Hello,

Our pilot line runs 2 inch wafers one at a time through beakers, and with tweezers alone we drop or scratch too many. We would like a hand-held dipping basket with a handle, for one wafer to SEMI M1: 50.8 mm across, 0.28 mm thick, with a 15.9 mm flat. We expect to need about 300 a year, in small lots, and will keep one for each chemistry.

It will see hydrofluoric acid, buffered oxide etch, piranha, TMAH and deionised water, at 20 to 150 °C. The heaviest acid is about 1.8 g/cm³. There must be no metal anywhere. No hollow may hold old acid, and every surface must be reachable for cleaning.

The beakers have a clear mouth of 80 mm, are up to 130 mm tall and are filled 30 to 80 mm deep. During a timed dip the basket must stand by itself, on a bench up to 2° out of level. The user must be able to hold it 80 mm above the beaker's rim. When lifted, it should drain within ten seconds.

Loading is a one-handed job with plastic tweezers. Their blades are 10 mm wide and 1 mm thick, and one goes under the wafer's edge.

The whole thing is held in the fingertips, so please keep it under 80 g. At room temperature, with the basket clamped down by its floor, the top of the handle must take a brief 1 N push from any side and a straight pull of 10 N without lasting damage.

We aim to pay under €90 each, with no more than €1,000 for tooling. I know you are a small plastics machining shop with three-axis machines and one operator to a lot, so handwork should be short.

Regards,
Process engineering, pilot line

---

**What the baths and the hand ask**

The shallowest bath is 30 mm deep and the tallest beaker 130 mm. The wafer must therefore lie low, while the grip sits at least 210 mm above the beaker's bottom.

The working load is small: the wafer weighs 1.3 g. The hard case is the 1 N push at the top of a long handle, because any plastic that survives these acids is soft.

**One material for everything**

Hydrofluoric acid rules out quartz. Piranha rules out PEEK. Polypropylene is too soft at 150 °C, and at 0.9 g/cm³ it floats. That leaves the fully fluorinated plastics.

PFA could be moulded, but a mould costs far more than €1,000, and PFA bar costs more than PTFE bar. The price aim settles it: unfilled PTFE, cut from stock. At about 2.17 g/cm³ it sinks even in the heaviest acid. I reckon with a yield of 10 MPa and a modulus of 500 MPa.

**Flat wafer, handle at the back**

A wafer on edge would touch less plastic, but at 50.8 mm tall it would stand out of a 30 mm bath. Lying flat, 5 mm above the beaker's bottom, it is always covered.

A bail with two uprights would hang level. A second 200 mm rod adds 34 g, though, and takes the total past 100 g. A single rod behind the wafer leaves the way in clear. The price is that the centre of mass lies about 12 mm in front of the rod, so the basket hangs 4° to 5° off level from a loose grip.

**A nest the tweezers can reach into**

A closed cup wall would keep the tweezers out and hold liquid back. Four posts, 3 mm thick and 27 mm tall, stand on the diagonals, and the handle's boss is a fifth stop. The front and side gaps are 27 mm wide: ample for a 10 mm blade, far too narrow for the wafer.

The pocket is 52 mm across, 1.2 mm over the wafer. At 150 °C it grows by about 52 × 0.00013 × 130 = 0.9 mm, so heat never pinches the wafer.

A lid would need a second hand, so there is none. If the wafer lifts, the posts guide it over 25 mm of rise.

**Holding the wafer off the floor without trapping air**

A ring of 27.5 to 40 mm and a 12 mm centre pad hold the wafer 2 mm above the floor. Its rim overhangs the ring by 5.4 mm, so a 1 mm blade slides under.

The channel between pad and ring holds about 960 mm³. Filled with air, it would lift with 9 mN in water, where the wafer weighs only 7.4 mN. Two 5 mm slots through the ring let that air out.

The floor has 69 drain holes of 2.3 mm at a pitch of 5.5 mm, which open 13% of the pocket. Of these, 27 come up in the ring and pad, where the wafer covers them; twelve of these stay open at the side. Holes of 4 mm at this pitch would break into the ring's inner edge.

**Why two pieces, and how they join**

Cut in one piece, the dipper needs a 70 mm billet 230 mm long: 1.9 kg of PTFE for a 70 g product. A short puck and a stock rod avoid that.

A plain pressed pin would rely on friction alone, and in PTFE that grip creeps away, faster in a hot bath. Nothing else would then keep the basket on its handle. So a thread takes the pull: M7 × 1, with 14 mm engaged.

The thread should not take the bending. At the shoulder, 1 N on 200 mm gives 200 N mm. A thread root of 5.77 mm there would see 10.6 MPa, past yield. A plain pilot of 7.58 mm sees 200 / 42.8 = 4.7 MPa. It is 0.08 mm tight in its bore, so it also closes the socket's mouth and brakes the thread.

The socket runs right through the boss, ending in a 6 mm hole at the underside, so it can be flushed once the handle is out. With the handle in, no air enters from above and the hole may not drain.

**Rod size**

The rod is 10 mm across and 200 mm long above the basket. A 12 mm rod adds 15 g and breaks the 80 g limit. An 8 mm rod with the same shoulder leaves a 5.6 mm pilot at nearly 12 MPa.

**Cutting soft stock on three axes**

*Basket.* The outline is 58 mm wide and 66 mm long, so it comes out of 70 mm billet. A turned puck is held by spare length below the floor. Posts, seat and socket are all open from above, and the narrowest slot is 5 mm. Pocket and seat are cut in one set-up, which keeps them true to each other.

The drain holes are drilled while the floor is still flat, because twelve of them straddle an edge of ring or pad and a drill would wander off the step. Those twelve notches need a short trim with a blade. The puck is then turned over onto a plastic plug that backs the floor, and the spare length is faced off. Plug and soft jaws are the only special tooling.

*Handle.* Both ends of a 10 mm rod are turned close to a collet. Pilot and thread share one chucking, and the thread runs out over two pitches without a groove.

There are no bought parts beyond the stock.

**Putting it together**

Clean both pieces and stand the basket on the bench. Screw the handle in from above, dry and finger tight, until the shoulder seats. The thread has eight turns in before it starts to draw the pilot home. Then check that the basket stands without rocking.

**Check against the brief**

- *Chemistry, heat, no metal:* met; both pieces are bare PTFE, which resists all five liquids and serves to about 260 °C, against 150 °C here.
- *80 mm mouth:* met; 66 mm over the boss.
- *Wafer covered at 30 mm:* met, by nearly 25 mm.
- *Grip:* met; 100 mm of rod stands above a 130 mm rim, so the last 20 mm is there to hold.
- *Standing at 2°:* met by calculation. Dry, it tips at about 12°. In 30 mm of the heaviest acid the sunk basket weighs only 6 g, and the net weight acts 112 mm up and 8 mm inside the nearest edge: about 4°, and much the same in 80 mm.
- *Tweezers, one hand:* met; 2 mm under the wafer.
- *Mass:* met as drawn; about 70 g. Moving the joint up may add to it.
- *10 N pull:* met by calculation with the floor clamped close to the boss; 0.4 MPa in the thread's core and about 2 MPa in the floor by the boss. Clamped only at its middle, the floor averages about 5 MPa there, with more at the drain holes: to be tested.
- *1 N push:* to be tested. The pilot sees 4.7 MPa, but the floor just ahead of the boss, about 30 mm wide and 3 mm thick, averages 228 / 45 = 5.1 MPa, with more close to the boss and at the nearest row of drain holes. The rod's own bending moves its top about 11 mm, and the floor's flexing adds to that.
- *Draining in ten seconds:* missed on paper. A 2.3 mm hole can hold back up to 13 mm of water by surface tension, and from the wafer to the floor's underside there are only 3 + 2 = 5 mm, so more than the last drops would need a shake, which throws acid. The drain openings must be larger, and the ring laid out to suit; their size has to be worked out and tested, as they also weaken the floor.
- *No hollow that holds old acid:* missed. The socket is open below, but shut above by the pilot, so its 6 mm hole can hold about 0.2 ml. Acid can also creep into the thread and the small gap above it, and stays there until the handle is unscrewed, when it can burn fingers. The whole joint must move up above the 80 mm bath, with everything below it cut in one piece with the basket; that takes a much longer billet, and long, thin cutters to reach the seat beside the stem, so whether we can cut it, at what cost and mass, has to be worked out.
- *Every surface reachable for cleaning:* met, once the handle is unscrewed; the drain holes (2.3 mm) and the socket (6 mm at its narrowest) are then open at both ends for a brush.
- *Price and tooling:* not costed, nor is the handwork timed; both must be worked out before release. Stock sizes, two pieces and no mould serve it; the longer billet for a raised joint does not.

Five weak spots stay open. A careless hand can bend the handle, more easily when hot; what it bears at 150 °C has to be worked out. Nothing holds the wafer down, so the basket must be lowered slowly; a trial must show how slowly. The pilot's grip creeps away in time and leaves the bending to the thread, so a handle that has gone slack must be replaced; how long the grip lasts, and whether a new handle grips in a used bore, we must find out first. The seat touches about a quarter of the wafer's back. While the basket stands, the beaker's bottom covers the drain holes, and fresh liquid comes only through the gaps. We must ask the buyer whether the baths allow these last two; if not, the seat must shrink and the floor needs feet.

The model that follows still has the small drain holes and the joint down in the bath. Both must be put right before we release the dipper for any bath.

design.py (build123d, millimetres) builds the pieces and their assembly, and ends with product, the parts list, where each made piece names the folder of its shop programs. Its other words: bodies: what moves as one, the first standing still; joins: how the copies of a body hold; order: each copy with the way it comes from, and how far; carries: the load of its use; yearly: how many are made in a year; spec: the ratings, loads, sizes and flows of such a product.

FILE: design.py
"""PTFE dipper basket for one 2 inch wafer, with a screwed-in handle."""
from math import acos, degrees, isclose

from build123d import *


# Basket
WAFER_D = 50.8  # SEMI M1, 2 inch
POCKET_D = WAFER_D + 1.2  # wafer pocket: 0.3 to 1.5 over the wafer
WALL = 3
FLOOR_D = POCKET_D + 2 * WALL
FLOOR_T = 3
POST_H = 27
BASKET_H = FLOOR_T + POST_H
POST_COUNT = 4
POST_ANGLE = 45
POST_ARC = 27
PAD_D = 12
RING_ID, RING_OD = 27.5, 40  # the bore runs clear between the drain holes
SEAT_H = 2  # ring and pad hold the wafer off the floor
SEAT_Z = FLOOR_T + SEAT_H
VENT_W = 5  # a slot through each side of the ring lets the air out from under the wafer
DRAIN_D = 2.3
DRAIN_MOUTH_D, DRAIN_MOUTH_ANGLE = 2.5, 118  # deburring countersink
DRAIN_PITCH = 5.5
DRAIN_ROWS = 9
BOSS_ANGLE = 90
BOSS_ARC = 35
BOSS_R = 5.5  # round back of the boss
HANDLE_Y = POCKET_D / 2 + BOSS_R
BLEND_R = 6.5  # where the floor's rim runs into the boss
EDGE_BREAK = 0.3

# Handle
ROD_D = 10
ROD_L = 200
ROD_EDGE_R = 0.5

# Screwed joint
THREAD_D, THREAD_PITCH = 7, 1  # ISO 261 M7 coarse, finger tight at 0.1 N m
BORE_D = 7.5  # reamed for the pilot
PILOT_D = BORE_D + 0.08  # tight in the bore: takes the bending, shuts the mouth and brakes the thread
PILOT_L, PILOT_LEAD = 6, 1
ROOT_R = 0.5  # between pilot and shoulder
PLAIN_L = PILOT_L + 2 * THREAD_PITCH  # pilot and the thread's run-out
BORE_DEPTH = PLAIN_L + THREAD_PITCH / 2
STUD_L = BORE_DEPTH + 2 * THREAD_D
STUD_CHAMFER = 0.8
TAP_DEPTH = STUD_L + 2 * THREAD_PITCH
CORE_D = THREAD_D - THREAD_PITCH
MOUTH_D = BORE_D + 2 * ROOT_R  # countersink of the socket


def polar(d, angle):
    """The point at an angle on a circle of diameter d about the wafer's axis."""
    return Vector(d / 2, 0).rotate(Axis.Z, angle)


def boss_corners():
    """Right side of the boss: at the pocket, at the rim, and where the flank runs into the round back."""
    inner, outer = (polar(d, BOSS_ANGLE - BOSS_ARC / 2) for d in (POCKET_D, FLOOR_D))
    centre = Vector(0, HANDLE_Y)
    reach = outer - centre
    tangent = centre + reach.normalized().rotate(Axis.Z, degrees(acos(BOSS_R / reach.length))) * BOSS_R
    return inner, outer, tangent


def drain_points():
    """The places of the square grid that lie wholly inside the pocket."""
    grid = GridLocations(DRAIN_PITCH, DRAIN_PITCH, DRAIN_ROWS, DRAIN_ROWS)
    return [p.position for p in grid if p.position.length < (POCKET_D - DRAIN_D) / 2]


def boss_plan():
    """A length of the rim that narrows to a round back behind the handle."""
    inner, outer, tangent = boss_corners()
    with BuildSketch() as plan:
        with BuildLine():
            RadiusArc((0, POCKET_D / 2), inner, POCKET_D / 2)
            Polyline(inner, outer, tangent)
            RadiusArc(tangent, (0, HANDLE_Y + BOSS_R), -BOSS_R)
            mirror(about=Plane.YZ)
        make_face()
    return plan.sketch


def post_plan():
    """A sector of the rim, centred on the x axis."""
    with BuildSketch() as plan:
        Polygon((0, 0), polar(2 * FLOOR_D, -POST_ARC / 2), polar(2 * FLOOR_D, POST_ARC / 2), align=None)
        Circle(FLOOR_D / 2, mode=Mode.INTERSECT)
        Circle(POCKET_D / 2, mode=Mode.SUBTRACT)
    return plan.sketch


def floor_plan():
    """The round floor with the foot of the boss."""
    with BuildSketch() as plan:
        Circle(FLOOR_D / 2)
        add(boss_plan())
        corner = boss_corners()[1]
        fillet([v for v in plan.vertices() if isclose(v.Y, corner.Y)], BLEND_R)
    return plan.sketch


def seat_plan():
    """The two halves of the vented support ring, and the centre pad."""
    with BuildSketch() as plan:
        Circle(RING_OD / 2)
        Circle(RING_ID / 2, mode=Mode.SUBTRACT)
        Rectangle(POCKET_D, VENT_W, mode=Mode.SUBTRACT)
        Circle(PAD_D / 2)
    return plan.sketch


def drain_mouths():
    """Where each drain hole opens on the wafer's side: in the seat or in the floor."""
    lands = seat_plan().faces()
    return [Vector(p.X, p.Y, SEAT_Z if any(land.is_inside(p) for land in lands) else FLOOR_T) for p in drain_points()]


def make_basket():
    with BuildPart() as basket:
        # Floor
        with BuildSketch():
            add(floor_plan())
        extrude(amount=FLOOR_T)

        # Posts and handle boss
        with BuildSketch(Plane.XY.offset(FLOOR_T)):
            with PolarLocations(0, POST_COUNT, POST_ANGLE):
                add(post_plan())
            add(boss_plan())
        extrude(amount=POST_H)
        levels = basket.edges().group_by(Axis.Z)
        chamfer(levels[0] + levels[-1], EDGE_BREAK)

        # Wafer seat, with its edges broken
        with BuildSketch(Plane.XY.offset(FLOOR_T)):
            add(seat_plan())
        extrude(amount=SEAT_H)
        chamfer(basket.edges(Select.LAST).group_by(Axis.Z)[-1], EDGE_BREAK)

        # Drain holes; their deburr on the underside is left out
        with Locations(drain_mouths()):
            CounterSinkHole(DRAIN_D / 2, DRAIN_MOUTH_D / 2, SEAT_Z, DRAIN_MOUTH_ANGLE)

        # Socket: pilot bore and thread; the core hole runs on through the underside and drains it
        with Locations((0, HANDLE_Y, BASKET_H)):
            CounterSinkHole(BORE_D / 2, MOUTH_D / 2, BORE_DEPTH, 90)  # its last 0.5 stays as drilled
            Hole(THREAD_D / 2, TAP_DEPTH)
        with Locations(Plane((0, HANDLE_Y, 0), z_dir=(0, 0, -1))):
            CounterSinkHole(CORE_D / 2, CORE_D / 2 + EDGE_BREAK, BASKET_H, 90)
    return basket.part


def make_handle():
    """The origin is the middle of the shoulder that seats on the boss."""
    with BuildPart() as handle:
        # Rod
        with BuildSketch():
            Circle(ROD_D / 2)
        extrude(amount=ROD_L)
        fillet(handle.edges().sort_by(Axis.Z)[-1], ROD_EDGE_R)

        # Stud: pilot, lead-in and a thread that runs out without a groove
        with BuildSketch(Plane.XZ):
            Polygon((0, 0), (0, -STUD_L), (THREAD_D / 2, -STUD_L), (THREAD_D / 2, -PILOT_L - PILOT_LEAD),
                    (PILOT_D / 2, -PILOT_L), (PILOT_D / 2, 0), align=None)
        revolve(axis=Axis.Z)
        fillet(handle.edges(Select.LAST).sort_by(Axis.Z)[-1], ROOT_R)
        chamfer(handle.edges().sort_by(Axis.Z)[0], STUD_CHAMFER)
    return handle.part


if __name__ == "__main__":
    assembly = Compound(children=[
        Location((0, 0, 0)) * make_basket(),  # Basket-1
        Location((0, HANDLE_Y, BASKET_H)) * make_handle(),  # Handle-1
    ])

product = {
    "name": "PTFE single wafer basket with handle, 2 inch",
    "yearly": 300,
    "pieces": {
        "Basket": {"folder": "basket", "material": "PTFE", "finish": "white plastic",
                   "threads": [{"male": False, "d": THREAD_D, "pitch": THREAD_PITCH,
                                "from": [0, HANDLE_Y, BASKET_H - BORE_DEPTH],
                                "to": [0, HANDLE_Y, BASKET_H - TAP_DEPTH]}]},
        "Handle": {"folder": "handle", "material": "PTFE", "finish": "white plastic",
                   "threads": [{"male": True, "d": THREAD_D, "pitch": THREAD_PITCH,
                                "from": [0, 0, -PLAIN_L], "to": [0, 0, -STUD_L]}]},
    },
    "bodies": {"dipper": ["Basket-1", "Handle-1"]},
    "joins": [["Handle-1", "Basket-1", "press"]],  # the pilot, which the thread draws into its bore
    "order": [{"put": ["Basket-1"]},
              {"put": ["Handle-1"], "from": [0, 0, 1], "travel": TAP_DEPTH}],
    "carries": [{"on": ["Basket-1"], "newtons": 0.1}],  # the wafer and the liquid that lies on it
    "spec": {
        "mates": [["Basket-1", f"wafer pocket {WAFER_D}", [0, 0, SEAT_Z], [0, 0, 1]]],
        "wafer": WAFER_D,
        "wetted": ["Basket-1", "Handle-1"],
        "meets": ["HF", "buffered oxide etch", "piranha", "TMAH", "deionised water"],
        "range_c": [20, 150],
        "size": [FLOOR_D, FLOOR_D / 2 + HANDLE_Y + BOSS_R, BASKET_H + ROD_L],
        "grams": 70,
        # Rated pull and side push at the top of the handle, with the basket held
        "loads": [{"on": "Handle-1", "newtons": 10, "way": [0, 0, 1], "at": [0, HANDLE_Y, BASKET_H + ROD_L]},
                  {"on": "Handle-1", "newtons": 1, "way": [0, 1, 0], "at": [0, HANDLE_Y, BASKET_H + ROD_L]}],
    },
}
